**Hand-over after visit: refrigerated bath circulator for teaching and analytical laboratories**

The customer's technicians hold samples at a set temperature in an open bath, and feed the same fluid to photometers and jacketed vessels on the bench. They want a benchtop circulator that cools, heats and pumps. Plan for 2,000 a year.

**Bath**
- Water or water-glycol, −5 to 90 °C, steady within ±0.05 K
- At least 5 L; clear opening of 120 × 110 mm, usable 150 mm deep
- Removes 200 W with bath and room at 20 °C; heats with at least 1 kW

**Outside circuit**
- Their fittings need M16 × 1 male ports; other users push on 10 mm bore hose
- At least 250 mbar with the port shut, and 8 L/min through a short hose
- Hoses leave at the rear, or on some benches to the right. Each hangs on its port with up to 10 N

**Bench and handling**
- At most 280 mm wide, 500 mm deep and 700 mm high, without hoses and cords
- At most 35 kg dry; two people carry it
- The tank must be laid open for cleaning without tools and without disturbing the refrigerant
- Emptied from the front, without tools, into an 8 mm bore hose

**Electrical and safety**
- 115 V, 60 Hz, 20 A circuit; cord with IEC C19 connector
- Adjustable over-temperature cut-out, separate from the controller and reset by hand; it must also act if the bath runs low
- Vents must keep out a 12 mm finger

**Maker:** a laboratory-equipment firm with sheet-metal, machining, welding and refrigeration shops. Its suppliers cover castings, forgings, extrusions, plastics and rubber, pressings, printed parts, springs, circuit boards and catalogue components.

**Design reasoning**

**What bench and bath ask**

The width limit of 280 mm and the 120 mm opening govern the layout. The hard cases are a hot bath steaming under electronics, cold glycol loading the pump, and two people lifting the machine by its ends.

**Stacking a tank on a cooling unit**

1. *The tank stands over the refrigeration.* Side by side, a 146 mm compressor and a 181 mm insulated tank make 327 mm. One behind the other, 344 + 146 = 490 mm leaves 10 mm for condenser, fan and panels. Stacked, the cabinet is 220 mm wide and its deck lies at 433 mm.

2. *The tank is 137 × 300 × 170 mm inside.* The front 124 mm is working space; pump, heater and evaporator share the rear. Its plan is about 400 cm², so 5 L stands 125 mm deep before anything is immersed. The heater's top is at 103 mm. A folded tank would have welded corner seams in the fluid; a tank drawn from 0.91 mm 304 has only the welds round its three pipes. Polyurethane foam, about 22 mm thick at the foot of the walls and 37 mm under the floor, insulates it.

3. *The panels are the frame.* Front and rear panels of 1.21 mm 304 wrap round the corners as posts and carry the deck, from which the tank hangs. Each holds a moulded grip. At four times the weight, a grip carries 27.5 × 9.81 × 4 / 2 = 540 N, or 6 MPa on its 76 mm ledge and 10 MPa on the barb at its roof; ABS yields at about 40 MPa.

**One head that lifts off**

4. *Pump, heater and controls share one bridge plate.* A pump beside the tank would need ports below the fluid and would tie the tank to its pipework. Here four thumbscrews free the whole head; evaporator and drain stay in the tank.

5. *The thumbscrews lie on a 156 mm square, so the head turns by quarters.* Everything immersed stays within 50 mm of the pump's axis, inside an evaporator coil with 52 mm of clear radius. With the ports turned right, the pump's second spout faces the working space; its cap and the stirring nozzle change places.

6. *The pump shaft hangs on the motor's own bearings.* A lower bearing would run in the bath fluid and wear there. The 6 mm shaft clears the casing by 1.5 mm, and a floating PTFE ring closes that gap. A 4.76 mm aluminium plate stiffens the motor's seat.

7. *A 48 mm impeller gives the pressure.* Its vane tips run at 23.2 mm radius. With the port shut, at about 3,350 rpm, they make 8.1 m/s, and ½ × 1,000 × 8.1² is about 33 kPa, or 330 mbar. Cold glycol at a bare port should take about 0.072 N m of the motor's rated 0.09.

8. *Vapour meets three barriers.* A sponge gasket seals the bridge, a second grips the port tubes under the riser, and a V-ring on the shaft's coupling closes the hole in the riser. A fan wheel on the motor draws air up through it.

**Steady cold, pulsed heat**

9. *The heater does the fine control.* A compressor needs minutes between starts, too slow for ±0.05 K. It therefore runs steadily while a triac pulses a 1,200 W heater against it, guided by a Pt100 probe. About 0.7 m of 8 mm sheath gives 176 cm², so 7 W/cm².

10. *The evaporator is a coil in the fluid.* A coil wrapped outside would leave the tank smooth, but would touch it only along a line. About 2 m of 7.94 mm 316 tube gives 0.05 m² in the stirred fluid. With R134a, 1.9 g/s should carry about 270 W.

11. *The limiter's bulb is clipped to the heater's top turn,* the first to fall dry. One device thus answers both heat and low level. A float would be more direct, but adds a moving part to the bath.

**Emptying and breathing**

12. *The drain is a screw plug with a nozzle through it.* One and a half turns of the 35 mm cap lift its nose 2.25 mm off the seat. Left free, its thread would let go after 8 mm, or 5.3 turns, and fluid at up to 90 °C would pour over the hand. A 1.9 mm stainless plate on the front panel therefore catches the cap's rim after 1.75 turns, or 2.6 mm. Its hose and clamps can be reached behind the right side panel, through a hatch.

13. *Cabinet air enters at the front and leaves at the sides and rear.* The widest vent holes are 8.2 mm square.

**Making 2,000 a year**

- Stainless and galvanised sheet: laser cut and bent, which suits many shapes at this number. Bends need reliefs.
- Side panels: turret punched for their 165 vent holes each, then powder coated.
- Tank: drawn in three stages with anneals between, hence its 35 mm corners.
- Pump casing, cover, impeller and nozzle: moulded in PPS for hot water and glycol, with draft.
- Head housing, bezel and vents: moulded in flame-retardant PC-ABS, with snaps and bosses included.
- Shafts, fittings and thumbscrews: turned from bar.
- Refrigerant pipes: bent copper, torch-brazed, mostly in 6 mm sockets.
- Gaskets: die-cut sponge.

**Bought in**

Compressor, fans, drier, accumulator, motor, heater, limiter, probe, display, switches, sockets, hoses, seals and fasteners.

**Putting it together**

1. Press nuts and studs into the sheet parts.
2. Lace and expand the condenser, braze its bends, add shroud and fan, and screw it to the base pan.
3. Mount the compressor; fit pipes, drier and capillary.
4. Weld evaporator, drain elbow and deck to the tank; leak test; glue on foam and tray; push on the drain hose.
5. Fit the end panels, lower the tank and braze its two joints. Test, evacuate and charge through the charging tube, then pinch and braze it shut.
6. Screw in the drain, fix the stop plate over its cap, clamp its hose, watch it with the tank full, then close the hatch.
7. Wire the service plate; fit side panels and corner caps.
8. Build the head from the riser up, then add pump and housing. Lower it, tighten the thumbscrews, plug in and calibrate.

**Held against the brief**

- Size: met. 220 × 449 × 631 mm over drain and rear switch; 249 mm wide with the ports turned right.
- Mass: met by design at 27.5 kg; two grips.
- Opening: met. 137 × 124 mm with 35 mm front corners, 170 mm deep. A 120 × 110 mm rectangle set against the rear bar clears those corners by 35 − √(26.5² + 21²) = 1.2 mm.
- 5 L: met. Filled 150 mm deep, 400 cm² hold 6 L, and the immersed parts take well under 1 L of that.
- Temperature range, ±0.05 K and 200 W of cooling: to be tested.
- Heating: met, 1,200 W with the compressor switched off by its relay. Against its 270 W only about 930 W would be left, so the controller must stop it for heating up.
- 250 mbar and 8 L/min: to be tested; estimates are 330 mbar and 10 L/min.
- Ports: met, M16 × 1 with barbs for 10 mm hose, rear or right.
- Hanging hoses: met. Two hoses make 20 N × 65 mm = 1,300 N mm at the riser's wall. Between its slots that is 40.7 mm wide, less two 5.4 mm nut holes 29.9 mm, so 1,300 / (29.9 × 1.21² / 6) = 178 MPa, below the yield of 304, about 205 MPa.
- Cleaning: met; four thumbscrews and two plugs.
- Drain: met for emptying by hand from the front. The fit of an 8 mm hose is to be tested, as the nozzle widens from 8.4 to 11 mm; if the hose won't go on, the nozzle must be slimmer. The stop plate holds the plug 5.4 mm before its thread would let go.
- Finger: met, 8.2 mm holes.
- Cut-out: met for adjustment, separation and hand reset; its low-level trip is to be tested.
- Supply: met. 11.5 + 2.2 + 0.25 = 14 A, through a C20 inlet.

Trade-offs I accept, and points still open:

- With the ports turned right, the keypad faces left. With them turned left, no spout faces the working space.
- The unsupported shaft should first whirl at about 6,000 rpm, which needs proving before release. Should it come near the running 3,350 rpm, the shaft must be thicker.
- The pump cover may leak about 1.5 L/min back into the bath when hot. That could leave 8.5 of the estimated 10 L/min, close to the 8 asked, so this one stays open: the flow is to be measured hot, and if it is short the cover needs a gasket or more screws.

design.py (build123d, millimetres) builds the pieces and their assembly, and ends with product, the parts list, where each made piece names the folder of its shop programs. Its other words: bodies: what moves as one, the first standing still; joins: how the copies of a body hold; joints: a tree, each at 0 in the pose drawn; after: joints that move first; holds_by: the pair that keeps a setting, or hand, or load; loose: taken away before the rest moves; stops: copies that meet at the end of a range; cables: drawn only; order: each copy with the way it comes from, and how far; show: about six seconds of the product at work; along: threaded on before the wire is fixed; in_place: wound, tied or threaded where it sits; yearly: how many are made in a year; spec: the ratings, loads, sizes and flows of such a product; aside: pushed off its place meanwhile; drives: what moves each axis; tools: tool points with their payload; harnesses: wires and cables with their ends, holds and runs, cut to length. Part 1 of 6:

FILE: design.py
"""Refrigerated and heated bath circulator: a 6 L bath on a refrigeration unit, with a detachable pump and heater head."""

import math

from build123d import *


# Ways in which a piece's own z axis can point
UP, DOWN, FRONT, REAR, RIGHT, LEFT = (0, 0, 0), (180, 0, 0), (90, 0, 0), (-90, 0, 0), (0, 90, 0), (0, -90, 0)
SIDES = (1, -1)
OUTWARD = {1: RIGHT, -1: LEFT}

# Stock and holes
THIN, SHEET, PLATE, THICK, BOARD = 0.91, 1.21, 1.9, 2.66, 1.6  # gauges
CLEAR, BOARD_HOLE = {3: 3.4, 3.5: 3.8, 4: 4.5, 6: 6.6}, 3.2
CLINCH = {3: (4.2, 6.3, 1.5), 4: (5.4, 7.9, 2), 6: (8.7, 11, 4)}  # shank, body, height
WASHER = 0.8
NUT = {3: (5.5, 2.4), 4: (7, 3.2), 6: (10, 5.2), 12: (18, 6), 20: (26, 6)}  # across flats, height
PILOT, TAP_DRILL = {2.9: 2.3, 3.5: 2.7, 4.2: 3.3}, {3: 2.5, 4: 3.3}
WALL, PLAY, DRAFT, ROOT = 2.5, 0.2, 1, 0.7  # mouldings; ROOT rounds their inside corners
SLOPE = math.tan(math.radians(DRAFT))
SOCKET = 6  # depth of a brazed joint

# Cabinet: heights are from the floor
HALF_W, HALF_D = 109, 207
SKIRT_Z, SEAM_Z, DECK_Z, DECK_R = 13.5, 384, 433, 35
FRAME_W, FRAME_X, SIDE_X, LIP_W = 33, 105, 98, 14  # each side is a frame that leans in toward a recessed panel
LIP_X, FLANGE_W, FLANGE_X = SIDE_X - SHEET, 18, 104.5
BASE_Z, BASE_TOP, SILL_W = SKIRT_Z + SHEET, SKIRT_Z + SHEET + PLATE, 26  # each end panel's sill lies between the feet and the base pan
BASE_W, BASE_D, BASE_H = 190, 410, 13
FEET = [(sx * 80, sy * 192) for sy in SIDES for sx in SIDES]
END_SCREW_Y, SILL_SCREW_X, DECK_SCREW_X = 194.5, 48, 85
SIDE_SCREW_X, SIDE_SCREW_YS = 84, (-120, 0, 120)
BASE_SCREWS = [(sx * SILL_SCREW_X, sy * END_SCREW_Y) for sy in SIDES for sx in SIDES] + [(s * SIDE_SCREW_X, y) for s in SIDES for y in SIDE_SCREW_YS]
DECK_SCREWS = [(sx * DECK_SCREW_X, sy * END_SCREW_Y) for sy in SIDES for sx in SIDES]
CAP_OUT, CAP_IN, CAP_RIM, CAP_R, CAP_SCREW, CAP_H, CAP_SEAT = DECK_Z - SEAM_Z, 62, 5, 20, 39, 12, 2
PLUG_D, PLUG_H, PLUG_TAPER, PLUG_BARB = 9, CAP_H - (HALF_W - FRAME_X) - CAP_SEAT, 0.06, 0.18
VENT, VENT_PITCH = 8.2, 10.16
FRONT_VENT_Z, REAR_VENT_AT = 88.8, (-32, 116)
SIDE_VENT, SIDE_VENT_PITCH, SIDE_VENT_Z = 7.6, 15.3, 114.5
GRIP_Z, GRIP_W, GRIP_H, GRIP_RIM, GRIP_DEPTH, GRIP_RISE = 312, 93, 36, 5, 26, 14
GRIP_WALL, GRIP_R, GRIP_PLAY, GRIP_RIB, GRIP_RIB_PITCH, GRIP_BARB_L, GRIP_LEDGE = 2, 1.5, 0.7, 1.1, 10, 9, 76
GRIP_CUT = tuple(side - 2 * (GRIP_RIM - GRIP_WALL - GRIP_PLAY) for side in (GRIP_W, GRIP_H))
GRIP_BARBS = [(0, GRIP_CUT[0] / 2, 11, 0.4), (90, GRIP_CUT[1] / 2, 44, 0.75), (180, GRIP_CUT[0] / 2, 11, 0.4)]  # way, the panel's edge, width, catch
SERVICE_W, SERVICE_H, SERVICE_Z = 187, 195, 115.5
SERVICE_SCREWS = [(x, SERVICE_Z + s * 91.3) for s in SIDES for x in (-85.5, 0, 85.5)]
SERVICE_Y = HALF_D + SHEET
POWER_X, OUTLET_Z, SWITCH_Z, INLET_Z, BATH_JACK = 54, 178, 83, 46, (79, 139)
INLET_CUT, OUTLET_CUT, SWITCH_CUT = (32.3, 24.8), (37.3, 29.3), (22.3, 30.3)
JACK, UPRIGHT_JACK = (16, 13.5, 18), (16.2, 16.5, 16.4)  # the head's lies on its board, the bath's stands on it
RELAY_BOARD_AT, RELAY_BOARD, RELAY_STANDOFF = (55, 130), (66, 56), 16
RELAY_POSTS = [(27, 107), (27, 153), (83, 107), (83, 153)]
MAINS_PEGS, BATH_JACK_PEGS = (-4.15, 6), (BATH_JACK[0] - RELAY_BOARD_AT[0], BATH_JACK[1] - RELAY_BOARD_AT[1] - 1.8)  # on the board
BASE_EARTHS, RING, TOOTHED = [(20, 180), (-5, 180), (-30, 180)], 0.8, 0.5  # studs for inlet, outlet and compressor

# Sockets and switches: IEC 60320 C19 and C20
RIM, SOCKET_DEPTH, TAB_L, POLE_PITCH, ROCKER_Z, ROCKER_TILT, PLUG_L, CORD_D = 2.5, 19, 9, 11, 1.1, 8, 62, 9
PLUG_PANEL, PLUG_PANEL_Y, PLUG_PANEL_Z = (22, 18, 2), 12.6, 16
MAINS_CORD_D = 10.8
COUPLER, SHROUD, COUPLER_L, BLADES = (29, 21.5), (33, 25.5), 18, [(-6.5, 4), (6.5, 4), (0, -4)]

# Tank
TANK_Y, TANK_W, TANK_L, TANK_DEPTH, TANK_R, TANK_FOOT_R, TANK_DIE_R, TANK_FLANGE = -3, 137, 300, 170, 35, 12, 4, 16
TANK_TOP = DECK_Z - SHEET
FOAM, FOAM_FLOOR, TRAY_SHEET, TRAY_H = 22, 37, 1.52, 40
TRAY_Z = TANK_TOP - TANK_DEPTH - THIN - FOAM_FLOOR - TRAY_SHEET
COIL_D, COIL_WALL, COIL_R, COIL_PITCH, COIL_TURNS, COIL_Z, COIL_LEG, COIL_END_Z = 7.938, 0.7, 56, 10.5, 5, 310, (49, 48), 165
ELBOW_D, ELBOW_WALL, ELBOW_Y, ELBOW_END_Y = 9.525, 0.9, -40, -98
HOSE_BEAD, HOSE_BEAD_BORE = [(5.2, 0), (5.6, 1.2), (5.6, 3)], 9.6

# Drain: lengths are along its axis, outward from the front panel
DRAIN_Z, DRAIN_CAP_D, DRAIN_CAP_L, DRAIN_L, CAP_GAP = 236.5, 35, 18, 26, 0.6
DRAIN_BARREL, DRAIN_THREAD, DRAIN_PITCH, DRAIN_BORE, DRAIN_SEAT, DRAIN_END = 20, 14, 1.5, 12, -33, -64
SEAT_RING_Z, STEM_RING_Z = -31, -21  # the stem's ring has 10 of bore ahead of it, and the thread lets go after 8
NOSE_R, NOSE_L, POPPET_R, PISTON_R, KNURL_R, KNURL_Z = 3.75, 3, 5.2, DRAIN_BORE / 2 - 0.1, 7.5, (2.5, 9)
PLUG_GROOVES = [(4.5, -28, -23), (3.1, SEAT_RING_Z - 1, SEAT_RING_Z + 1), (4.8, STEM_RING_Z - 1, STEM_RING_Z + 1), (5.9, -0.5, KNURL_Z[0])]  # neck, two O-rings, thread relief
PLUG_THREAD_Z = (-6, -0.5)
NOZZLE_R, NOZZLE_TIP_R, NOZZLE_TAPER, NOZZLE_BORE, NOZZLE_BORE_END, CROSS_HOLE = 5.5, 4.2, 5, 5.5, -28.65, (4, -25.5)
PLUG_STEM = [(NOSE_R - 0.4, DRAIN_SEAT), (NOSE_R, DRAIN_SEAT + 0.4), (NOSE_R, DRAIN_SEAT + NOSE_L), (POPPET_R, DRAIN_SEAT + NOSE_L), (POPPET_R, PLUG_GROOVES[0][1]), (PISTON_R, PLUG_GROOVES[0][2]),
             (PISTON_R, PLUG_THREAD_Z[0] - 1), (DRAIN_THREAD / 2, PLUG_THREAD_Z[0]), (DRAIN_THREAD / 2, PLUG_THREAD_Z[1]), (KNURL_R, KNURL_Z[0]), (KNURL_R, KNURL_Z[1])]
PLUG_NOZZLE = [(NOZZLE_TIP_R, DRAIN_L), (NOZZLE_R, DRAIN_L - NOZZLE_TAPER), (NOZZLE_R, KNURL_Z[1])]
DRAIN_FLANGE, DRAIN_THREAD_ENDS, DRAIN_WAIST = (24, 2), (-8, -12), 8.6  # hexagon and its height; inside and outside thread
SEAT_BORE, SEAT_CONE = 5, [(DRAIN_BORE / 2 - 0.08, SEAT_RING_Z + 1.07), (4, SEAT_RING_Z - 0.85)]  # the cone squeezes the seat ring by 20% when the nose is home
DRAIN_BARB = (4.9, 5.4, 4)  # shank, crest, length
DRAIN_MOUTH, DRAIN_SHELL, DRAIN_RIB, DRAIN_RIBS = 13.5, 2.2, 1.1, 4
STOP, STOP_POST, STOP_POSTS, STOP_TURN = (62, 46, 8), 6, [(s * 25.5, 0) for s in SIDES], 630  # plate, its posts, and the angle at which it stops the opening drain
STOP_Z = STOP_POST - SHEET
STOP_RIM_Z = STOP_Z - DRAIN_PITCH * STOP_TURN / 360
STOP_RIM, STOP_HOLE, CAP_LEDGE = [(20.5, CAP_GAP), (20.45, STOP_RIM_Z), (17.8, STOP_RIM_Z), (17.2, STOP_RIM_Z + 0.6)], 36.4, 1.5
HOSE_D, HOSE_L, HOSE_Y, HOSE_SLIDE = 15.5, 82, -160, 20  # slid back along the elbow, the hose clears the barb by 3
CLAMP_YS, CLAMP_W, WORM_Z = (-152.5, -88), 9, 11.5  # the clamps' screws lie over the hose, and are reached from the right
ACCESS_X, ACCESS_YS, ACCESS_H, TUNNEL_X = -24, (-159, -56), 30, 14  # the opening round the hose, from below and from the right
HATCH_XS, HATCH_LAP, HATCH_FOAM = (-32, 90), 14, (83, ACCESS_YS[1] - ACCESS_YS[0] + 1, 32)  # the foam is 0.5 tight on the opening's ends and roof, and the side panel keeps it in
HATCH_STUDS = [(sum(HATCH_XS) / 2, y - s * HATCH_LAP / 2) for y, s in zip(ACCESS_YS, SIDES)]

# Lid and bridge
LID_Y, LID_W, LID_L, LID_H, LID_SEAL = -97.5, 172, 135, 10, 10
LID_TOP = DECK_Z + LID_SEAL + THIN
SEAL_OUTSIDE, SEAL_INSIDE = (LID_W - 4, LID_L - 2 * THIN, 3), (LID_W - 28, LID_L - 25, 6)
LID_LIP_W, LID_LIP_L, WORK_L = 160, 7, 124  # the working space reaches from the tank's front wall to the deck's bar
DECK_BAR = (TANK_Y - TANK_L / 2 + WORK_L, 0)
HANDLE_SPAN, HANDLE_GAP, HANDLE_H, HANDLE_W, HANDLE_SCREW_X, HANDLE_TOE, HANDLE_HEEL = 136, 100, 40, 18, 58, 5.5, 12
HANDLE_CROWN, HANDLE_BLEND, HANDLE_EDGE, HANDLE_LIP = 4.5, 8, 3, 1
HANDLE_WALL, HANDLE_WEB, HANDLE_ROOT, HANDLE_BOSS, HANDLE_HOLE = 3, 2.5, 0.5, 5.8, 14
HANDLE_SCREWS = [(s * HANDLE_SCREW_X, 0) for s in SIDES]
PUMP_Y, BRIDGE_W, BRIDGE_FRAME_W, BRIDGE_R, THUMB_PITCH, BRIDGE_GAP, RISER_GAP = 73, 167, 170, 5, 156, 2.5, 4
BRIDGE_GASKET, RISER_GASKET, SPACER = 3.5, 6, (4.3, 8)  # the gaskets as cut and drawn: thumbscrews squeeze one by 29%, spacers set the other at 33%
THUMB_D, THUMB_L, THUMB_R, THUMB_NECK, THUMB_H, THUMB_HOLE = 4, 14, 5, 3.5, 16, (3, 12)
THUMB_SHANK = [(1.5, -THUMB_L), (THUMB_D / 2, 0.5 - THUMB_L), (THUMB_D / 2, 0), (THUMB_NECK, 0), (THUMB_NECK, THUMB_NECK), (THUMB_R - 0.3, THUMB_NECK), (THUMB_R, THUMB_NECK + 0.3)]
THUMB_CROWN, THUMB_WAIST = [(THUMB_R - 0.6, THUMB_H), (THUMB_R, THUMB_H - 0.6)], (1.5, -2, 0)
BRIDGE_Z = DECK_Z + THICK + BRIDGE_GAP
BRIDGE_TOP = BRIDGE_Z + PLATE
THUMBS = [(sx * THUMB_PITCH / 2, sy * THUMB_PITCH / 2) for sy in SIDES for sx in SIDES]

# Riser and ports: places in plan are from the pump's axis
RISER_W, RISER_FRONT, RISER_REAR = 100, -69, 74
POST_L, MOTOR_PLATE = 20, 4.76
RISER_H = POST_L + MOTOR_PLATE
RISER_Z = BRIDGE_TOP + RISER_GAP
RISER_FLOOR = RISER_Z + SHEET
POSTS = [(s * x, y) for x, y in ((40, 61), (26, -61)) for s in SIDES]
PURGE_AT, PURGE_AF, PURGE_HEXES, PURGE_L = (-60, 459), 12, [(0, 8), (10, 18)], 24
PURGE_TAIL, PURGE_TUBE_D, PURGE_TUBE_WALL, PURGE_DROP, PURGE_END_Z = 9, 3, 0.5, (-34, -42), 430
WELL = [(-45, -52, 6), (45, -52, 6), (45, 14, 6), (-33, 14, 1.5), (-33, 20, 4), (-45, 20, 6)]  # opening for the wet parts, with a bay for the left pump rod
BRIDGE, BRIDGE_OPENING = (BRIDGE_W, BRIDGE_W, BRIDGE_R), (TANK_W, TANK_W, 20)
RISER_Y, RISER_SEAL = (RISER_FRONT + RISER_REAR) / 2, (RISER_W + 3, RISER_REAR - RISER_FRONT + 2, 3)
RISER_SEAL_Y = RISER_REAR - RISER_SEAL[1] / 2  # flush at the rear, where the earthing strip passes
PORT_X, PORT_Z, PORT_Y, PORT_AF, PORT_THREAD, PORT_HEX_L, PORT_L, PORT_SCREW_X = 27, 455.5, 95, 17.462, 16, 8, 20, 9
PORT_TUBE_D, PORT_TUBE_WALL, PORT_TUBE_Y, RETURN_END_Z, PORT_SLOT = 12.7, 0.9, 30, 345, (22, 14)
TUBE_SEAL, TUBE_SEALS = (13, 11.2), [(s * PORT_X, PORT_TUBE_Y + 3.3) for s in SIDES]  # 0.75 tight all round the tube's bend
BRIDGE_SLOT, BRIDGE_SLOTS = (17, PORT_SLOT[1]), [(s * PORT_X, PORT_TUBE_Y + 1.5) for s in SIDES]
PORT_PITCH, PORT_BORE, PORT_RELIEF = 1, 10, (PORT_THREAD / 2 - 0.8, PORT_HEX_L + 2, PORT_HEX_L)
PORT_NOSE = [(PORT_THREAD / 2 - 0.7, PORT_L), (PORT_THREAD / 2, PORT_L - 0.7), (PORT_THREAD / 2, PORT_HEX_L)]
PORT_SEAT, PORT_SOCKET = [(6, PORT_L), (PORT_BORE / 2, PORT_L - 1.5)], [(6.7, 0), (6.4, 0.3), (6.4, SOCKET), (PORT_BORE / 2, SOCKET)]
UNION_AF, UNION_Z, UNION_BORE, UNION_RELIEF = 19.05, (-8, 6), 12, (PORT_THREAD / 2 + 0.15, 1, 3)
BARB_R, BARB_CREST, BARB_ZS, BARB_TIP, BARB_BORE = 5, 5.5, (12, 16, 20), (4.6, 24), 7.5
BARB_HEAD = [(4.4, -2.4), (6.4, 0.6), (7.3, 0.6), (7.3, UNION_RELIEF[2])]  # cone and collar
BARB_TAIL = [*[(r, z) for z in BARB_ZS for r in (BARB_R, BARB_CREST)], BARB_TIP]
LOOP_HOSE, LOOP_HOSE_Y, LOOP_KNEE_Y, LOOP_BENDS = (14.3, 2.4), PORT_Y + PORT_L + UNION_Z[1] + 1, 192, (55, 45)
LOOP_FOOT = (58, 227, 290)  # the hose joins supply to return where no apparatus is connected
STRIP, STRIP_R, STRIP_W, STRIP_Z, STRIP_END, PORT_BRACKET_H = 0.38, 1.6, 36, 435, 97, 18
TOOTH_X, TOOTH_W, TOOTH_Y, TOOTH_SLIT, TOOTH_ANGLE = -11, 3.2, 91.5, 0.5, 25
PORT_BRACKET_Y = RISER_REAR + STRIP

# Pump, heater and sensors
ROD_R, ROD_ANGLE, ROD_D, ROD_L, ROD_EDGE, ROD_THREAD, ROD_HOLE, ROD_BOSS = 41, -21, 7.938, 130, 0.3, 10, 13.5, 10
CHAMBER_R, CHAMBER_H, IMPELLER_D, VANES, VANE_L, SHAFT_D = 29, 14, 48, 6, 14.5, 6
CASING_H = CHAMBER_H + WALL
CASING_Z = RISER_Z - ROD_L - CASING_H
COVER_T, COVER_SPIGOT, EAR_R, EAR_ANGLES, EAR_BOSS, EAR_THREAD = 3, 1.5, 39, (39, 97, 226, 294), 9, 11
SOCKET_H, SPOUT_R, SPOUT_Z, SPOUT_D, SPOUT_ANGLES, PUMP_OUTLET = 8, 38, 7.5, 8, (-90, 0), (-PORT_X, PORT_TUBE_Y)
SPOUT_RIM, OUTLET_BOSS, OUTLET_SOCKET, CHANNEL_W, WEB_H, IMPELLER_DISC = SPOUT_D / 2 + WALL, 18, PORT_TUBE_D + PLAY, 12, 12, 2
SPOUT_PITCH, SPIGOT_L, SPIGOT_BORE, SPIGOT_AF, SPIGOT_HEAD, JET_D, JET_L = 1, 8, 4.4, 12, 2.5, 4, 10
END_GAP, HUB_H, HUB_BORE, HUB_FLAT = 1.5, 8, 5, 2  # the impeller clears roof and cover by the end gap
HUB_Z = CHAMBER_H - END_GAP - HUB_H
SHAFT_PASSAGE, THROTTLE, THROTTLE_POCKET, V_RING = 9, (SHAFT_D + 0.1, 14, 2), 17.5, (3, 4.5)
MOTOR_D, MOTOR_SHELL, MOTOR_BORE, MOTOR_STACK, MOTOR_SHIELD, MOTOR_PILOT, MOTOR_PITCH, MOTOR_THREAD = 71, 1, 34, 30, 22, (22, 3), 38, 8
MOTOR_L = MOTOR_STACK + 2 * MOTOR_SHIELD
MOTOR_JOURNAL, MOTOR_SHAFT, MOTOR_SHAFT_L, MOTOR_BEARING = 8, 5, 32, (26, 9)  # both ends of the shaft are stepped down
MOTOR_SLOTS, MOTOR_SLOT_R, MOTOR_SLOT_D, WINDING_D, WINDING_HEAD, WINDING_GAP = 8, 23.5, 11, 8, (38, 59, 8), 3
MOTOR_WINDOW, MOTOR_VENT, MOTOR_SPOKE, LEAD_OUT = (24, 12), 46, 5, (24, 37, 6)  # lead-out: width, reach, height
LEAD_OUT_Z = -MOTOR_SHIELD - MOTOR_STACK - WINDING_GAP - WINDING_HEAD[2] / 2
CAPACITOR, CAPACITOR_AT, CAPACITOR_SCREW, CAPACITOR_LUG, CAPACITOR_TABS = (38, 18, 28), (-2, 55), (23, 55), (9, 2), [(-3, 0), (13, 0)]
COUPLING_D, COUPLING_L, COUPLING_SEAT, COUPLING_SCREWS, SLINGER = 13, 24, 10, (5, 18), (9, 1.5)
COUPLING_Z = RISER_FLOOR + RISER_H + SHEET - MOTOR_SHAFT_L - COUPLING_SEAT  # the two shafts butt in the coupling, which sets the impeller's height
COUPLING = [(COUPLING_D / 2 - 0.5, 0), (COUPLING_D / 2, 0.5), (COUPLING_D / 2, COUPLING_L - SLINGER[1]), (SLINGER[0], COUPLING_L - SLINGER[1]), (SLINGER[0], COUPLING_L)]
COUPLING_BORE = [(SHAFT_D / 2 + 0.3, 0), (SHAFT_D / 2, 0.3), (SHAFT_D / 2, COUPLING_SEAT)]
SHAFT_R, SHAFT_TOP, SHAFT_FLAT = SHAFT_D / 2 - 0.01, COUPLING_Z + COUPLING_SEAT - CASING_Z - HUB_Z, 2.5
SHAFT_NOSE = [(1.5, -6), (2, -5.5), (2, 2), (HUB_BORE / 2 - 0.02, 2), (HUB_BORE / 2 - 0.02, HUB_H)]
SHAFT_RELIEF, SHAFT_TAIL = (1.5, 0.5, SHAFT_NOSE[2][1]), (SHAFT_R - 0.4, SHAFT_TOP)
SHAFT_FLATS = [(HUB_FLAT, SHAFT_RELIEF[2], HUB_H), (SHAFT_FLAT, SHAFT_TOP - 8, SHAFT_TOP - 2)]  # for the impeller and the set screw
HEATER_D, HEATER_R, HEATER_PITCH, HEATER_TURNS, HEATER_Z, HEATER_LEG, HEATER_BEND, HEATER_END_Z, BEAD_H = 8, 28, 10, 3, 324, (12, -42), 14, 480, 5
SENSOR_X, SENSOR_Y, SENSOR_D, SENSOR_Z, GROMMET_BORE = 30, -30, 4, 335, 3.5
BULB_SPAN, BULB_RISE, BULB_KNEES, BULB_CLIP = (-12, 18), 26, (395, 420), (1, 15, 0.4)  # along the heater's top run; the clip's ends and thickness
RODS = [(s * ROD_R * math.cos(math.radians(ROD_ANGLE)), s * ROD_R * math.sin(math.radians(ROD_ANGLE))) for s in SIDES]
EARS = [(EAR_R * math.cos(math.radians(a)), EAR_R * math.sin(math.radians(a))) for a in EAR_ANGLES]
SENSORS = [(s * SENSOR_X, SENSOR_Y) for s in SIDES]
HEATER_LEGS = [(s * HEATER_LEG[0], HEATER_LEG[1]) for s in SIDES]
COIL_LEGS = [(s * COIL_LEG[0], PUMP_Y + COIL_LEG[1]) for s in SIDES]
TANK_HOLES = [*[(x, y + PUMP_Y - TANK_Y, 0, CLEAR[4]) for x, y in THUMBS], *[(x, y - TANK_Y, -TANK_DEPTH, 8) for x, y in COIL_LEGS], (0, ELBOW_Y - TANK_Y, -TANK_DEPTH, 9.6)]

# Head: places are from the pump's axis and the housing's underside
HEAD_Z, HEAD_X, HEAD_H, HEAD_CROWN, HEAD_R, HEAD_FRONT, HEAD_REAR = 467, 69, 162, 2, 16, -92, 100
BELT_Z, BEZEL_BACK, BEZEL_RIM, CHEEK, HOUSING_EDGE = 26, -80, 4, 0.8, 0.6
BEZEL_SKIRT, DISPLAY_BOSS, INSERT_D = 1.4, 5.8, 4
FACE_Y, FACE_X, FACE_Z, FACE_TOP, FACE_R, CHIN_Z, FILM = -86.5, 53, 27, 154, 8, 15, 0.5
LCD_Z, LCD_VIEW, LENS, LENS_T = 119.5, (53, 30), (60, 35), 1.5
KEYS_Z, KEY_CORNER, ROUND_KEYS, DIAL_AT = 71.5, 1, [(23.5, 87), (35.5, 59.5)], (-38, 48.5)
KEYS = [(0, KEYS_Z), *[(14.5 * x, KEYS_Z + 14.5 * y) for x, y in ((1, 0), (0, 1), (-1, 0), (0, -1))], *ROUND_KEYS]
MAT_X, MAT, MAT_RIM, MAT_WEB, MAT_H, TACT_H = 10, (69, 50, 4), 1.5, 0.8, 6.5, 5
DIAL_D, DIAL_L, DIAL_SLOT, DIAL_TURN, TICKS, TICK_R, TICK = 10.6, 10, (8.4, 1.2, 1), 270, 9, 10, (2.5, 0.15, 0.3)
RESET_D, RESET_BORE, RESET_PROUD = 15, 11.2, 16.5
RESET_FLANGE, RESET_BOSS, RESET_PIN_X, RESET_PIN_D, RESET_TRAVEL = (19, 2.2), (6.4, 4), -10.5, 3, 1.5
SPINDLE_D, SPINDLE_FLAT, DIAL_SEAT, DIAL_COLLAR = 6, 1.6, 7, (12, 1.2)
RESET_L, DIAL_Y = WALL + FILM + RESET_PROUD, FACE_Y - FILM - RESET_PROUD + 0.5 + DIAL_L
VENT_Y, TONGUE_W, TONGUE_TOP, TONGUE_R, SCOOP_Z, SCOOP_DEPTH, SCOOP_BULGE, RIB_PITCH, RIBS = 10, 88, 125, 6, (99, 117), 11, 1.8, 8.8, 9
HOOK_Y, HOOK_W, HOOK_Z, HOOK_SLOT, HOOK_FLARE = 61, 10, 20.3, (11.6, 1.4), 9
FLUTE_W, FLUTE_DEPTH, SCOOP_HALF = 3, 0.5, TONGUE_W / 2 - 4.5
PEG_Y, PEG_D, LAP_H, LAP_T = 45, 3, 3, 1.2
HOUSING_SCREW_YS, HOUSING_SCREW_Z, HOUSING_TAB = (VENT_Y - 76, VENT_Y + 76), 17, 14
HEAD_BACK, HOUSING_WALL = HEAD_REAR - WALL, (2, 3.7)  # walls and ledges thicken toward the rear
LEG_DRAFT = [(HEAD_BACK, BELT_Z), (HEAD_BACK, 0), (HEAD_BACK + BELT_Z * SLOPE, 0)]
LEDGE = [(HEAD_FRONT, BELT_Z + HOUSING_WALL[0]), (HEAD_BACK, BELT_Z + HOUSING_WALL[1])]
CHASSIS_Z = RISER_FLOOR + RISER_H - HEAD_Z
FLOOR_Z = CHASSIS_Z + SHEET
CHASSIS_X, CHASSIS_REAR, BRACKET_Y = 58, HEAD_BACK - 0.1, -72
LEDGE_EDGE = [(HEAD_X, HEAD_FRONT), (HEAD_X, BEZEL_BACK + 1), (CHASSIS_X, BEZEL_BACK + 1), (CHASSIS_X, HEAD_BACK - 3), (CHASSIS_X + 3.5, HEAD_BACK - 3, 1.5), (CHASSIS_X + 3.5, HEAD_BACK)]
CATCH_X, TAB_X = CHASSIS_X - SHEET - 0.1, CHASSIS_X + WALL - (BELT_Z - HOUSING_SCREW_Z) * SLOPE / 2
HEAD_FAN_AT, HEAD_SWITCH_AT, HEAD_INLET_AT, COVER_SCREW, SINK_SCREW = (4.3, 101.6), (-41, 80.5), (-42, 33.5), (39, 133), (0, 69)
FLOW_MARK_Z, FLOW_DOT, FLOW_ARROW, FLOW_MARKS = 10.3, 2.6, (7.5, 1, 1.8), [(19, 21.5), (-10, -21)]  # arrow: length, width, head; each mark: its dot, its tip
WINDOW_X, WINDOW_TOP, SLOTS_AT, SLOT_PITCH = (59.5, 57.5), 148, (15.8, 31), 6.4
SPRUE_Z, SPRUE_D = WINDOW_TOP + 4, 4.5
BOARD_STANDOFF, CONTROL_Z = 10, 141
CHASSIS_TOP = CONTROL_Z + BOARD + BOARD_STANDOFF + SHEET
HEAD_JACK, SPARE_OPENING = (8.4, CONTROL_Z - JACK[1] / 2), ((27.5, COVER_SCREW[1]), (13, 12.5))
FAN_GRILLE, FAN_SPOKE, FAN_GRILLE_R = (18.6, 12.2), 2.4, 0.7
STAY_X, STAY_Z, STAY_TAB, STAY_SLOT = 44.3, 78.5, 10, (10.5, 2.4)
STAY_W, STAY_KNEE, STAY_ANGLE, STAY_SCREW = 16, 66, 60, (STAY_X, 13)
CONTROL_POSTS = [(s * 46, y) for y in (-60, 86) for s in SIDES]
CONTROL_BOARD, HEAD_JACK_PEGS = ((-54, 54), (2 - CHASSIS_REAR, 66)), (HEAD_JACK[0], 5.5 - CHASSIS_REAR)  # on the board
SWITCH_PEGS, HEATER_PEGS, TRIAC_PEGS, MEGA_FIT_PEGS = (-38, -36), (-18, 38), (-24, -66), {2: (12.34, 3), 4: (16.04, 3)}  # on the board; pitch and hole by poles
DISPLAY_BOARD = [(-27, 36), (45, 36), (45, 148), (-45, 148), (-45, 72), (-27, 72)]  # a corner is left for the limiter
DISPLAY_Y, DISPLAY_SCREWS = FACE_Y + WALL + MAT_H, [(39, 143), (-39, 143), (39, 41), (-20, 41)]
BEZEL_SCREWS, BRACKET_SCREWS = [(50, 128), (-50, 128), (40, 30), (-13, 30)], [(12, -61), (-12, -61)]
LIMITER_PITCH, LIMITER_CASE, LIMITER_CUP, LIMITER_DEPTH = 28, (36, 44, 3), 14, 30
LIMITER_Y, LIMITER_SEAT, LIMITER_COLLAR = BRACKET_Y + SHEET, -10, 2
LIMITER_TAB = (9, LIMITER_CASE[1] / 2 + TAB_L, -22)
LIMITER_SCREWS = [(DIAL_AT[0], DIAL_AT[1] + s * LIMITER_PITCH / 2) for s in SIDES]
WHEEL_R, WHEEL_DISC, WHEEL_H, WHEEL_BLADES, WHEEL_BLADE_H, WHEEL_GAP, HUB_RING = 32, 1.5, 10, 9, 8, 1.5, (9, 10.6, 3)  # the motor's fan
MOTOR_TAIL = MOTOR_L + WHEEL_GAP + WHEEL_BLADE_H + WHEEL_H
MOTOR_SCREWS = [(sx * MOTOR_PITCH / 2, sy * MOTOR_PITCH / 2) for sy in SIDES for sx in SIDES]
MOTOR_PLATE_EDGE = [(47, 68, 5), (47, 46, 5), (39, 36, 5), (39, -67, 5), (18, -67, 3), (18, -55, 3)]  # its right half
FLOOR_HOLES = [(POSTS + MOTOR_SCREWS, CLEAR[4]), ([(0, 0)], MOTOR_PILOT[0] + 0.3), (HEATER_LEGS, 12), (SENSORS, 8)]  # through chassis and motor plate
HEAD_EARTH, TRIAC_AT, DISPLAY_SOCKET = (-44, 30), (12.75, 58), (37.5, 112)
TRIAC_FLANGE, TRIAC_BODY, TRIAC_SCREWS, TRIAC_TABS = (39, 22, 2), (20, 12), [(15, 0), (-15, 0)], [(-6, -2), (0, 5), (6, -2)]  # tabs: A1, gate, A2
WIRE_TIES, TIE_SLOT, TIE_BRIDGE = [(12, 72), (-9, 66)], (2, 5), 4  # on the front bracket
SINK_BASE, SINK_H, SINK_FIN, SINK_R, SINK_Z = 6, 26, 1.5, 0.6, (42, 78)
SINK_FINS = sorted(TRIAC_AT[0] + s * (21.5 + 4.5 * k) for s in SIDES for k in range(4))

# Refrigeration
# 102 g of R134a goes from the compressor through condenser, drier, capillary (0.8 bore, 1.34 m), evaporator coil and accumulator, and back.
# In a 20 C room it boils at -1 C (2.8 bar) and condenses at 46 C (11.8 bar); compressor and capillary each pass about 1.9 g/s: 270 W, for a rated 240 W.
FIN, FIN_PITCH, FINS, FIN_D, FIN_H = 0.2, 2.8, 46, 44, 158
PACK_X = ((FINS - 1) * FIN_PITCH + FIN) / 2
CONDENSER_Y, CONDENSER_Z, PLENUM, FAN_FLANGE = -174, 106, 22, 5
TUBE_PITCH, PASSES, HAIRPIN_D, PIPE_D, PIPE_WALL, HAIRPIN_X = 25.4, 12, 7.938, 6.35, 0.7, 72
FIN_HOLE, EXPANDED_D, EXPANDED_BORE = 8.12, 8.2, 6.85  # the hairpins slide in with 0.18 of play, and are then expanded
BRAZE_PLAY, BELL_D, BELL_CONE = 0.12, 9.25, 1.2
PIPE_R, LIQUID_R, HAIRPIN_LEG, RETURN_LEG = TUBE_PITCH / 2, 10, HAIRPIN_X + PACK_X + 4, SOCKET + 4
PINCH_L, PINCH_RUN, PINCH_TAIL = 8, 7, 35
TUBES = [((-1) ** k * TUBE_PITCH * math.cos(math.radians(30)) / 2, ((PASSES - 1) / 2 - k) * TUBE_PITCH / 2) for k in range(PASSES)]
SHROUD_Y = CONDENSER_Y + FIN_D / 2 + PLENUM
SHROUD_REACH = PLENUM + FIN_D, SHROUD_Y + BASE_D / 2 - PLATE - 0.5  # the roof meets the air seal, the floor the base pan's front edge
SHROUD_SCREW_Y, SHROUD_SCREW_Z, END_FOOT_X, END_FOOT_YS = FIN_D / 2 + 10, 35, -9, (0, 34)
CONDENSER_FEET = [(x + END_FOOT_X, CONDENSER_Y + y) for x in (PACK_X, -PACK_X - SHEET) for y in END_FOOT_YS]
BIG_FAN = dict(side=120, depth=38, pitch=105, hole=4.3, bore=115, hub=64, blades=5, arm=5)
SMALL_FAN = dict(side=40, depth=10, pitch=32, hole=PILOT[4.2], bore=37.4, hub=21, blades=7, arm=2)
POT_Y, POT_W, POT_L, POT_R, POT_Z, POT_H = 20, 146, 176, 70, 32, 164
MOUNTS, MOUNT_SEAT, MOUNT_H, POT_FOOT = [(sx * 51, sy * 82.5) for sy in SIDES for sx in SIDES], 14, 22, 2.5
STUB_X, STUB_Y, DISCHARGE_Z, SUCTION_Z, DIP_Z, PIPE_X = 70, 72, 100, 136, 68, 87
FENCE, FENCE_Y, TERMINAL_Z, TERMINAL_R, TERMINAL_D, TERMINAL_L, START_RELAY = (44, 36), POT_L / 2 + 2, 90, 6.7, 2.3, 10, (56, 36, 46)
POT_EARTH, POT_EARTH_BOSS, POT_EARTH_DEPTH = (-12, 56), 10, 7
TERMINALS = [(TERMINAL_R * math.sin(math.radians(a)), TERMINAL_R * math.cos(math.radians(a))) for a in (0, 120, 240)]  # common, run and start
LAGGING, LAGGING_PLAY, AIR_SEAL, AIR_SEAL_X = 6, 0.06, 10, 56
DRIER_D, DRIER_L, DRIER_X, DRIER_Y = 19, 90, 84, -70
LIQUID_Z = CONDENSER_Z + TUBES[-1][1]
CAPILLARY_D, CAPILLARY_WALL, CAPILLARY_R, CAPILLARY_PITCH, CAPILLARY_TURNS, CAPILLARY_Y = 2, 0.6, 28, 2.4, 6.25, 104
CAPILLARY_ENDS = DRIER_Y + DRIER_L - 20, COIL_END_Z + 17  # y in the drier, z in the evaporator: each tip stands 11 or more past its joint, clear of the filler
CLIP_W, CLIP_STRIP, CLIP_MOUTH, CLIP_STUD, TIE, POST_BRIDGE = 12, 0.6, 16, 10, (2.5, 1), 1.5
BUNDLE_W, TIE_POST_H = int(CAPILLARY_TURNS) * CAPILLARY_PITCH + CAPILLARY_D, LIQUID_Z - CAPILLARY_D / 2 - BASE_TOP
DRIER_CLIP, TIE_POST = (DRIER_X, DRIER_Y + DRIER_L / 2), (DRIER_X - (BUNDLE_W - CAPILLARY_D) / 2, CAPILLARY_Y)
ACCUMULATOR_D, ACCUMULATOR_L, ACCUMULATOR_WALL, ACCUMULATOR_CONE, STANDPIPE_L, WRAP = 28.6, 80, 0.8, (7, 15), 62, 3
ACCUMULATOR_Z = COIL_END_Z + SOCKET - ACCUMULATOR_L
ADAPTER, ADAPTER_BORE = [(PIPE_D / 2 - 0.3, SOCKET - 1), (PIPE_D / 2, SOCKET - 1.3), (PIPE_D / 2, 0), (COIL_D / 2, 0), (COIL_D / 2, -SOCKET)], CAPILLARY_D + 0.1
INLET_TUBE, OUTLET_TUBE = [(CONDENSER_Y + y, CONDENSER_Z + z) for y, z in (TUBES[0], TUBES[-1])]
STUB_FRONT, LOOP_YS, LOOP_Z, CHARGING_Y = POT_Y - STUB_Y, (-124, -88), 60, -52
DISCHARGE = [(HAIRPIN_X - SOCKET, *INLET_TUBE), (PIPE_X, *INLET_TUBE), (PIPE_X, LOOP_YS[0], INLET_TUBE[1]), (PIPE_X, LOOP_YS[0], LOOP_Z), (PIPE_X, LOOP_YS[1], LOOP_Z),
             (PIPE_X, LOOP_YS[1], DISCHARGE_Z), (PIPE_X, STUB_FRONT, DISCHARGE_Z), (STUB_X - SOCKET, STUB_FRONT, DISCHARGE_Z)]  # the loop takes up the compressor's shaking
LIQUID = [(HAIRPIN_X - SOCKET, *OUTLET_TUBE), (DRIER_X, *OUTLET_TUBE), (DRIER_X, DRIER_Y + SOCKET, LIQUID_Z)]
SUCTION = [(*COIL_LEGS[1], ACCUMULATOR_Z + SOCKET), (*COIL_LEGS[1], DIP_Z), (-PIPE_X, COIL_LEGS[1][1], DIP_Z), (-PIPE_X, COIL_LEGS[1][1], SUCTION_Z),
           (-PIPE_X, STUB_FRONT, SUCTION_Z), (SOCKET - STUB_X, STUB_FRONT, SUCTION_Z)]  # its bends take up the shaking too
CHARGING = [(SOCKET - STUB_X, POT_Y + STUB_Y, DISCHARGE_Z), (-PIPE_X, POT_Y + STUB_Y, DISCHARGE_Z), (-PIPE_X, CHARGING_Y, DISCHARGE_Z)]


# ---------------------------------------------------------------- drawing aids


def at(x=0, y=0, z=0, way=UP, turn=0):
    """A place whose z axis points that way, turned about it."""
    return Location((x, y, z), way) * Rot(0, 0, turn)


def across(y):
    """The plane at y, with sketch axes x and z; its normal points to the front."""
    return Plane.XZ.offset(-y)


def block(xs, ys, zs, mode=Mode.ADD):
    """A box between the given faces, in the part being built."""
    with Locations(tuple(sum(v) / 2 for v in (xs, ys, zs))):
        Box(*(abs(v[1] - v[0]) for v in (xs, ys, zs)), mode=mode)


def pins(points, d, z0, z1, plane=Plane.XY, mode=Mode.ADD):
    """Cylinders at points of a plane, from z0 to z1 along its normal."""
    with Locations(*[plane.location * Pos(*p, (z0 + z1) / 2) for p in points]):
        Cylinder(d / 2, abs(z1 - z0), mode=mode)


def holes(points, d, z0, z1, plane=Plane.XY):
    pins(points, d, z0, z1, plane, Mode.SUBTRACT)


def tapers(points, d0, d1, z0, z1, plane=Plane.XY, mode=Mode.ADD):
    """Drafted pins or cored holes, d0 across at z0 and d1 at z1."""
    with Locations(*[plane.location * at(*p, (z0 + z1) / 2, UP if z1 > z0 else DOWN) for p in points]):
        Cone(d0 / 2, d1 / 2, abs(z1 - z0), mode=mode)


def cored(points, d, depth, plane=Plane.XY):
    """Blind holes left by core pins, which have half a degree of draft and rounded ends."""
    pin = Solid.make_cone(d / 2, (d - depth * SLOPE) / 2, depth)
    with Locations(*[plane.location * Pos(*p) for p in points]):
        add(pin.fillet(ROOT, pin.edges().sort_by(Axis.Z)[-1:]), mode=Mode.SUBTRACT)


def outline(points, plane=Plane.XY):
    """A face through points; a third number is that corner's radius."""
    face = Face(Wire.make_polygon([Vector(*p[:2]) for p in points]))
    for x, y, r in (p for p in points if len(p) == 3):
        face = face.fillet_2d(r, face.vertices().sort_by_distance((x, y, 0))[:1])
    return plane * face


def in_order(edges):
    """Edges sorted by place, so that a fillet always starts at the same one."""
    return ShapeList(sorted(edges, key=lambda edge: [round(v, 2) for v in edge @ 0.5]))


def roots(part, plane):
    """The edges round whatever stands on a part's largest face in a plane."""
    floor = max((face for face in part.faces().filter_by(plane) if plane.contains(face.center(), 0.001)), key=lambda face: face.area)
    return in_order(edge for wire in floor.inner_wires() for edge in wire.edges())


def corners(part):
    """The edges at which a part's faces meet at more than 45 degrees."""
    normals = {}
    for face in part.faces():
        for edge in face.edges():
            normals.setdefault(edge, []).append(face.normal_at(edge @ 0.5))
    return in_order(edge for edge, ways in normals.items() if ways[0].get_angle(ways[-1]) > 45)


def raised_corners(part):
    """The corners that do not lie on z = 0."""
    return corners(part).filter_by(lambda edge: edge.center().Z > 0.1)


def turned(*points, mode=Mode.ADD):
    """Revolves a profile of (radius, z) about z."""
    revolve(outline(points, Plane.XZ), Axis.Z, mode=mode)


def hexagon_edge(flats, z, way):
    """The chamfer that takes the corners off a hexagon's end at z."""
    corner = flats / math.sqrt(3)
    return [(flats / 2 - 0.1, z), (corner + 0.1, z + way * (corner - flats / 2) * 0.6)]


def hexagon(flats, z0, z1):
    """A hexagon with chamfered corners."""
    with BuildPart() as bar:
        with BuildSketch(Plane.XY.offset(z0)):
            RegularPolygon(flats / 2, 6, major_radius=False)
        extrude(amount=z1 - z0)
        turned((0, z0), *hexagon_edge(flats, z0, 1), *hexagon_edge(flats, z1, -1)[::-1], (0, z1), mode=Mode.INTERSECT)
    return bar.part


def groove(r, z0, z1):
    """Turns an outside groove down to r."""
    turned((r, z0), (r + 10, z0), (r + 10, z1), (r, z1), mode=Mode.SUBTRACT)


def drilled(d, mouth, tip):
    """Drills a blind hole along z."""
    turned((0, mouth), (d / 2, mouth), (d / 2, tip + math.copysign(0.3 * d, mouth - tip)), (0, tip), mode=Mode.SUBTRACT)


def rounded(points, radii):
    """The edges of a line through points, with a radius at each corner."""
    points = [Vector(*p) for p in points]
    radii = radii if isinstance(radii, list) else [radii] * len(points)
    edges, last = [], points[0]
    for before, corner, after, r in zip(points, points[1:], points[2:], radii):
        u, v = (before - corner).normalized(), (after - corner).normalized()
        half = math.radians(u.get_angle(v)) / 2
        start, end = corner + u * r / math.tan(half), corner + v * r / math.tan(half)
        if (start - last).length > 1e-6:
            edges.append(Edge.make_line(last, start))
        edges.append(Edge.make_three_point_arc(start, corner + (u + v).normalized() * (r / math.sin(half) - r), end))
        last = end
    return [*edges, Edge.make_line(last, points[-1])]

def folded(points, t, plane, inside=None):
    """The section of a bent sheet whose metal lies left of the line; bends have an inside radius of t unless given."""
    points = [Vector(*p) for p in points]
    ways = [(b - a).normalized() for a, b in zip(points, points[1:])]
    left = [Vector(-w.Y, w.X) for w in (ways[0], *ways, ways[-1])]
    other = [p + (a + b) * (t / (1 + a.dot(b))) for p, a, b in zip(points, left, left[1:])]
    inside = inside or [t] * (len(points) - 2)
    outer = [a.cross(b).Z > 0 for a, b in zip(ways, ways[1:])]
    edges = rounded(points, [r + t * o for r, o in zip(inside, outer)]) + rounded(other, [r + t * (not o) for r, o in zip(inside, outer)])
    return plane * Face(Wire([*edges, Edge.make_line(points[0], other[0]), Edge.make_line(points[-1], other[-1])]))


def pan(w, l, h, t):
    """A sheet on z = 0 with four edges bent up, closed corners and corner reliefs."""
    x, y, relief = w / 2, l / 2, 2.5 * t
    with BuildPart() as tray:
        extrude(folded([(-x, h), (-x, 0), (x, 0), (x, h)], t, Plane.XZ), y - relief, both=True)
        extrude(folded([(-y, h), (-y, 0), (y, 0), (y, h)], t, Plane.YZ), x - relief, both=True)
        for s in SIDES:
            block((-x, x), (s * y, s * (y - t)), (relief, h))
            block((s * x, s * (x - t)), (t + PLAY - y, y - t - PLAY), (relief, h))
    return tray.part


def tube(edges, d, wall=None):
    """A rod or tube along a centre line."""
    path = Wire(edges)
    start = Plane(path @ 0, z_dir=path % 0)
    outside = Solid.sweep(Face(Wire.make_circle(d / 2, start)), path)
    if not wall:
        return outside
    bore = Solid.sweep(Face(Wire.make_circle(d / 2 - wall, start)), path)
    ends = [rod.faces().filter_by(GeomType.PLANE).sort_by_distance(start.origin) for rod in (outside, bore)]
    skins = [face for rod in (outside, bore) for face in rod.faces() if face.geom_type != GeomType.PLANE]
    return Solid(Shell(skins + [Face(a.outer_wire(), [b.outer_wire()]) for a, b in zip(*ends)]))


def helix(radius, pitch, turns, place):
    """A right-hand helix about z from +x, in lengths of a quarter turn at most; a short arc at each end leads it off level."""
    count = math.ceil(4 * turns)
    angle, rise = 360 * turns / count, pitch * turns / count
    first, last = Vector(radius, 0, 0), Vector(radius, 0, rise).rotate(Axis.Z, angle)
    way, level = Vector(0, radius, pitch / (2 * math.pi)) * (4 / 3 * math.tan(math.radians(angle / 4))), Vector(0, 1, 0)
    edge = Edge.make_bezier(first, first + way, last - way.rotate(Axis.Z, angle), last)
    run_in, run_out = Edge.make_tangent_arc(first - way.normalized() - level, level, first), Edge.make_tangent_arc(first, way, first + way.normalized() + level)
    return [run_in.moved(place), *[e.moved(place * at(z=rise * k, turn=angle * k)) for k, e in enumerate([edge] * count + [run_out])]]


def coil(radius, pitch, turns, z, leg, end_z, bend_r):
    """The centre line of an upright coil that starts at z, with two upright legs at (x, y) and (-x, y)."""
    run = math.sqrt(leg[0] ** 2 + leg[1] ** 2 - radius**2)
    lead = math.degrees(math.atan2(run, radius))
    start = math.degrees(math.atan2(leg[1], leg[0])) + lead
    end = math.degrees(math.atan2(leg[1], -leg[0])) - lead
    wound = helix(radius, pitch, turns + (end - start) % 360 / 360, at(z=z, turn=start))
    first, last = wound[0] @ 0, wound[-1] @ 1
    return [*rounded([(*leg, end_z), (*leg, first.Z), first], bend_r), *wound, *rounded([last, (-leg[0], leg[1], last.Z), (-leg[0], leg[1], end_z)], bend_r)]


def grille(plane, centre, hole, pitch, columns, rows):
    """Punches a field of square holes through the sheet behind a plane."""
    punch = Face.make_rect(hole, hole)
    field = [punch.moved(plane.location * Pos(*centre) * place) for place in GridLocations(pitch, pitch, columns, rows).local_locations]
    extrude(field, -SHEET, mode=Mode.SUBTRACT)


def square(pitch, x=0, y=0):
    return [(x + sx * pitch / 2, y + sy * pitch / 2) for sy in SIDES for sx in SIDES]


# ---------------------------------------------------------------- cabinet


def make_base_pan():
    with BuildPart() as base:
        add(pan(BASE_W, BASE_D, BASE_H, PLATE))
        holes(FEET, CLINCH[6][0], 0, PLATE)
        holes(BASE_SCREWS, CLINCH[4][0], 0, PLATE)
        holes([(x, y + POT_Y) for x, y in MOUNTS], 6, 0, PLATE)
        holes([DRIER_CLIP, TIE_POST], 4, 0, PLATE)
        holes(CONDENSER_FEET, CLEAR[4], 0, PLATE)
        holes(BASE_EARTHS, 4, 0, PLATE)
        for x, _ in SERVICE_SCREWS[3:]:  # notches for the service plate's lower nuts
            block((x - 11, x + 11), (BASE_D / 2 - 2.5 * PLATE, HALF_D), (0, BASE_H), Mode.SUBTRACT)
    return base.part


def end_panel():
    """What front and rear panel share: the face on y = 0, wings that form the corner posts, flanges, and the grip's opening."""
    wing = [(HALF_W, 0), (FRAME_X, FRAME_W), (LIP_X, FRAME_W), (LIP_X, FRAME_W + LIP_W)]
    wing_top, screw_z, x = DECK_Z - CAP_IN - PLAY, DECK_Z - CAP_SCREW, DECK_SCREW_X + 8
    with BuildPart() as panel:
        extrude(folded([(-x, y) for x, y in wing[::-1]] + wing, SHEET, Plane.XY.offset(SKIRT_Z)), SEAM_Z - SKIRT_Z, dir=(0, 0, 1))
        mitre = [(0, SEAM_Z - 1.2), (2.5, SEAM_Z - 1.2), (FRAME_W - 2.5, wing_top), (FRAME_W + LIP_W, wing_top), (FRAME_W + LIP_W, SEAM_Z), (0, SEAM_Z)]
        extrude(outline(mitre, Plane.YZ), HALF_W, both=True, mode=Mode.SUBTRACT)
        for width, z, s in ((FLANGE_W, SEAM_Z, -1), (SILL_W, SKIRT_Z, 1)):  # top flange and sill between reliefs
            block((-x - 1.5, x + 1.5), (0, SHEET), (z, z + s * 3), Mode.SUBTRACT)
            extrude(folded([(0, z + s * 3), (0, z), (width, z)][::s], SHEET, Plane.YZ), x, both=True)
        block((-HALF_W, HALF_W), (FRAME_W + SHEET, FRAME_W + LIP_W), (SKIRT_Z, SKIRT_Z + 3), Mode.SUBTRACT)  # the side panels' flanges pass here
        for s in SIDES:  # ears for the corner caps' screws
            ear = [(FRAME_W + 3, wing_top), (FRAME_W + LIP_W, wing_top), (FRAME_W + LIP_W, screw_z + 7), (CAP_SCREW - 7, screw_z + 7), (CAP_SCREW - 7, wing_top + 8)]
            extrude(outline(ear, Plane.YZ.offset(s * LIP_X)), SHEET, dir=(-s, 0, 0))
        holes([(CAP_SCREW, screw_z)], CLINCH[3][0], -LIP_X, LIP_X, Plane.YZ)
        holes([(s * DECK_SCREW_X, HALF_D - END_SCREW_Y) for s in SIDES], CLINCH[4][0], SEAM_Z - SHEET, SEAM_Z)
        holes([(s * SILL_SCREW_X, HALF_D - END_SCREW_Y) for s in SIDES], CLEAR[4], SKIRT_Z, BASE_Z)
        holes([(x, HALF_D - y) for x, y in FEET[:2]], CLEAR[6], SKIRT_Z, BASE_Z)
        with BuildSketch(Plane.XZ):
            with Locations((0, GRIP_Z)):
                Rectangle(*GRIP_CUT)
        extrude(amount=-SHEET, mode=Mode.SUBTRACT)
    return panel.part


def make_front_panel():
    with BuildPart() as panel:
        add(end_panel())
        with BuildSketch(Plane.XZ):
            with Locations((0, DRAIN_Z)):
                Circle(DRAIN_BARREL / 2 + 2 * PLAY)
            with Locations(*[(x, DRAIN_Z + y) for x, y in STOP_POSTS]):
                Circle(CLINCH[3][0] / 2)
        extrude(amount=-SHEET, mode=Mode.SUBTRACT)
        grille(Plane.XZ, (0, FRONT_VENT_Z), VENT, VENT_PITCH, 11, 12)
    return panel.part


def make_rear_panel():
    with BuildPart() as panel:
        add(end_panel())
        with BuildSketch(Plane.XZ):
            with Locations((-2.5, SERVICE_Z)):  # a slit stays open beside the service plate
                RectangleRounded(SERVICE_W - 1, SERVICE_H - 25, 1)
            with Locations(*SERVICE_SCREWS):
                Circle(CLINCH[4][0] / 2)
        extrude(amount=-SHEET, mode=Mode.SUBTRACT)
    return panel.part


def make_service_plate():
    with BuildPart() as plate:
        with BuildSketch(Plane.XZ):
            with Locations((0, SERVICE_Z)):
                RectangleRounded(SERVICE_W, SERVICE_H, 3)
            for z, cut in ((OUTLET_Z, OUTLET_CUT), (SWITCH_Z, SWITCH_CUT), (INLET_Z, INLET_CUT)):
                with Locations((POWER_X, z)):
                    Rectangle(*cut, mode=Mode.SUBTRACT)
            with Locations(BATH_JACK):
                Rectangle(UPRIGHT_JACK[0] + 0.8, UPRIGHT_JACK[1] + 0.8, mode=Mode.SUBTRACT)
            with Locations(*SERVICE_SCREWS):
                Circle(CLEAR[4] / 2, mode=Mode.SUBTRACT)
            with Locations(*RELAY_POSTS):
                Circle(CLINCH[3][0] / 2, mode=Mode.SUBTRACT)
        extrude(amount=-SHEET)
        grille(Plane.XZ, REAR_VENT_AT, VENT, VENT_PITCH, 10, 16)
    return plate.part


def make_side_panel():
    """Its face lies on x = 0."""
    edge = FRAME_W + SHEET + 0.1
    with BuildPart() as panel:
        extrude(folded([(-20, SKIRT_Z), (0, SKIRT_Z), (0, DECK_Z - edge)], SHEET, Plane.XZ), HALF_D - edge, both=True)
        holes([(s * (HALF_D - CAP_SCREW), DECK_Z - CAP_SCREW) for s in SIDES], CLEAR[3], -SHEET, 0, Plane.YZ)
        holes([(SIDE_SCREW_X - SIDE_X, y) for y in SIDE_SCREW_YS], CLEAR[4], SKIRT_Z, BASE_Z)
        grille(Plane.YZ, (0, SIDE_VENT_Z), SIDE_VENT, SIDE_VENT_PITCH, 15, 11)
    return panel.part


def make_deck():
    """Its top lies on z = 0."""
    end = [(HALF_D - FLANGE_W, -CAP_OUT), (HALF_D, -CAP_OUT), (HALF_D, 0)]
    skirt = [(LIP_X, -FRAME_W - LIP_W), (LIP_X, -FRAME_W), (FRAME_X, -FRAME_W), (HALF_W, 0)]
    outer, inner, roll = HALF_D - CAP_OUT - 1.2, HALF_D - CAP_IN - PLAY, DECK_R - SHEET
    with BuildPart() as deck:
        extrude(folded(end + [(-y, z) for y, z in end[::-1]], SHEET, Plane.YZ, [SHEET, roll, roll, SHEET]), HALF_W - 0.5, both=True)
        for s in SIDES:  # reliefs for the skirts and the corner caps
            block((s * (HALF_W - 3.5), s * HALF_W), (-outer - SHEET, outer + SHEET), (-SHEET, 0), Mode.SUBTRACT)
            block((s * FLANGE_X, s * HALF_W), (-HALF_D, HALF_D), (-CAP_OUT, 2 * SHEET - CAP_OUT), Mode.SUBTRACT)
        with BuildPart():
            extrude(folded(skirt + [(-x, z) for x, z in skirt[::-1]], SHEET, Plane.XZ), outer, both=True)
            for s in SIDES:
                mitre = [(s * outer, -2.5), (s * inner, 2.5 - FRAME_W), (s * inner, -CAP_IN), (s * outer, -CAP_IN)]
                extrude(outline(mitre, Plane.YZ), HALF_W, both=True, mode=Mode.SUBTRACT)
        with BuildSketch() as openings:
            with Locations((0, TANK_Y)):
                mouth = TANK_DIE_R + THIN
                RectangleRounded(TANK_W + 2 * mouth, TANK_L + 2 * mouth, TANK_R + mouth)
            with Locations((0, sum(DECK_BAR) / 2)):  # the lid's rear lip rests on this bar
                Rectangle(2 * HALF_W, DECK_BAR[1] - DECK_BAR[0], mode=Mode.SUBTRACT)
            fillet(openings.vertices().filter_by_position(Axis.Y, DECK_BAR[0] - 1, DECK_BAR[1] + 1), SEAL_INSIDE[2])
        extrude(amount=-SHEET, mode=Mode.SUBTRACT)
        holes([(x, y + PUMP_Y) for x, y in THUMBS], CLEAR[4], -SHEET, 0)
        holes(DECK_SCREWS, CLEAR[4], -CAP_OUT, SHEET - CAP_OUT)  # reached from the sides before the corner caps go on
    return deck.part
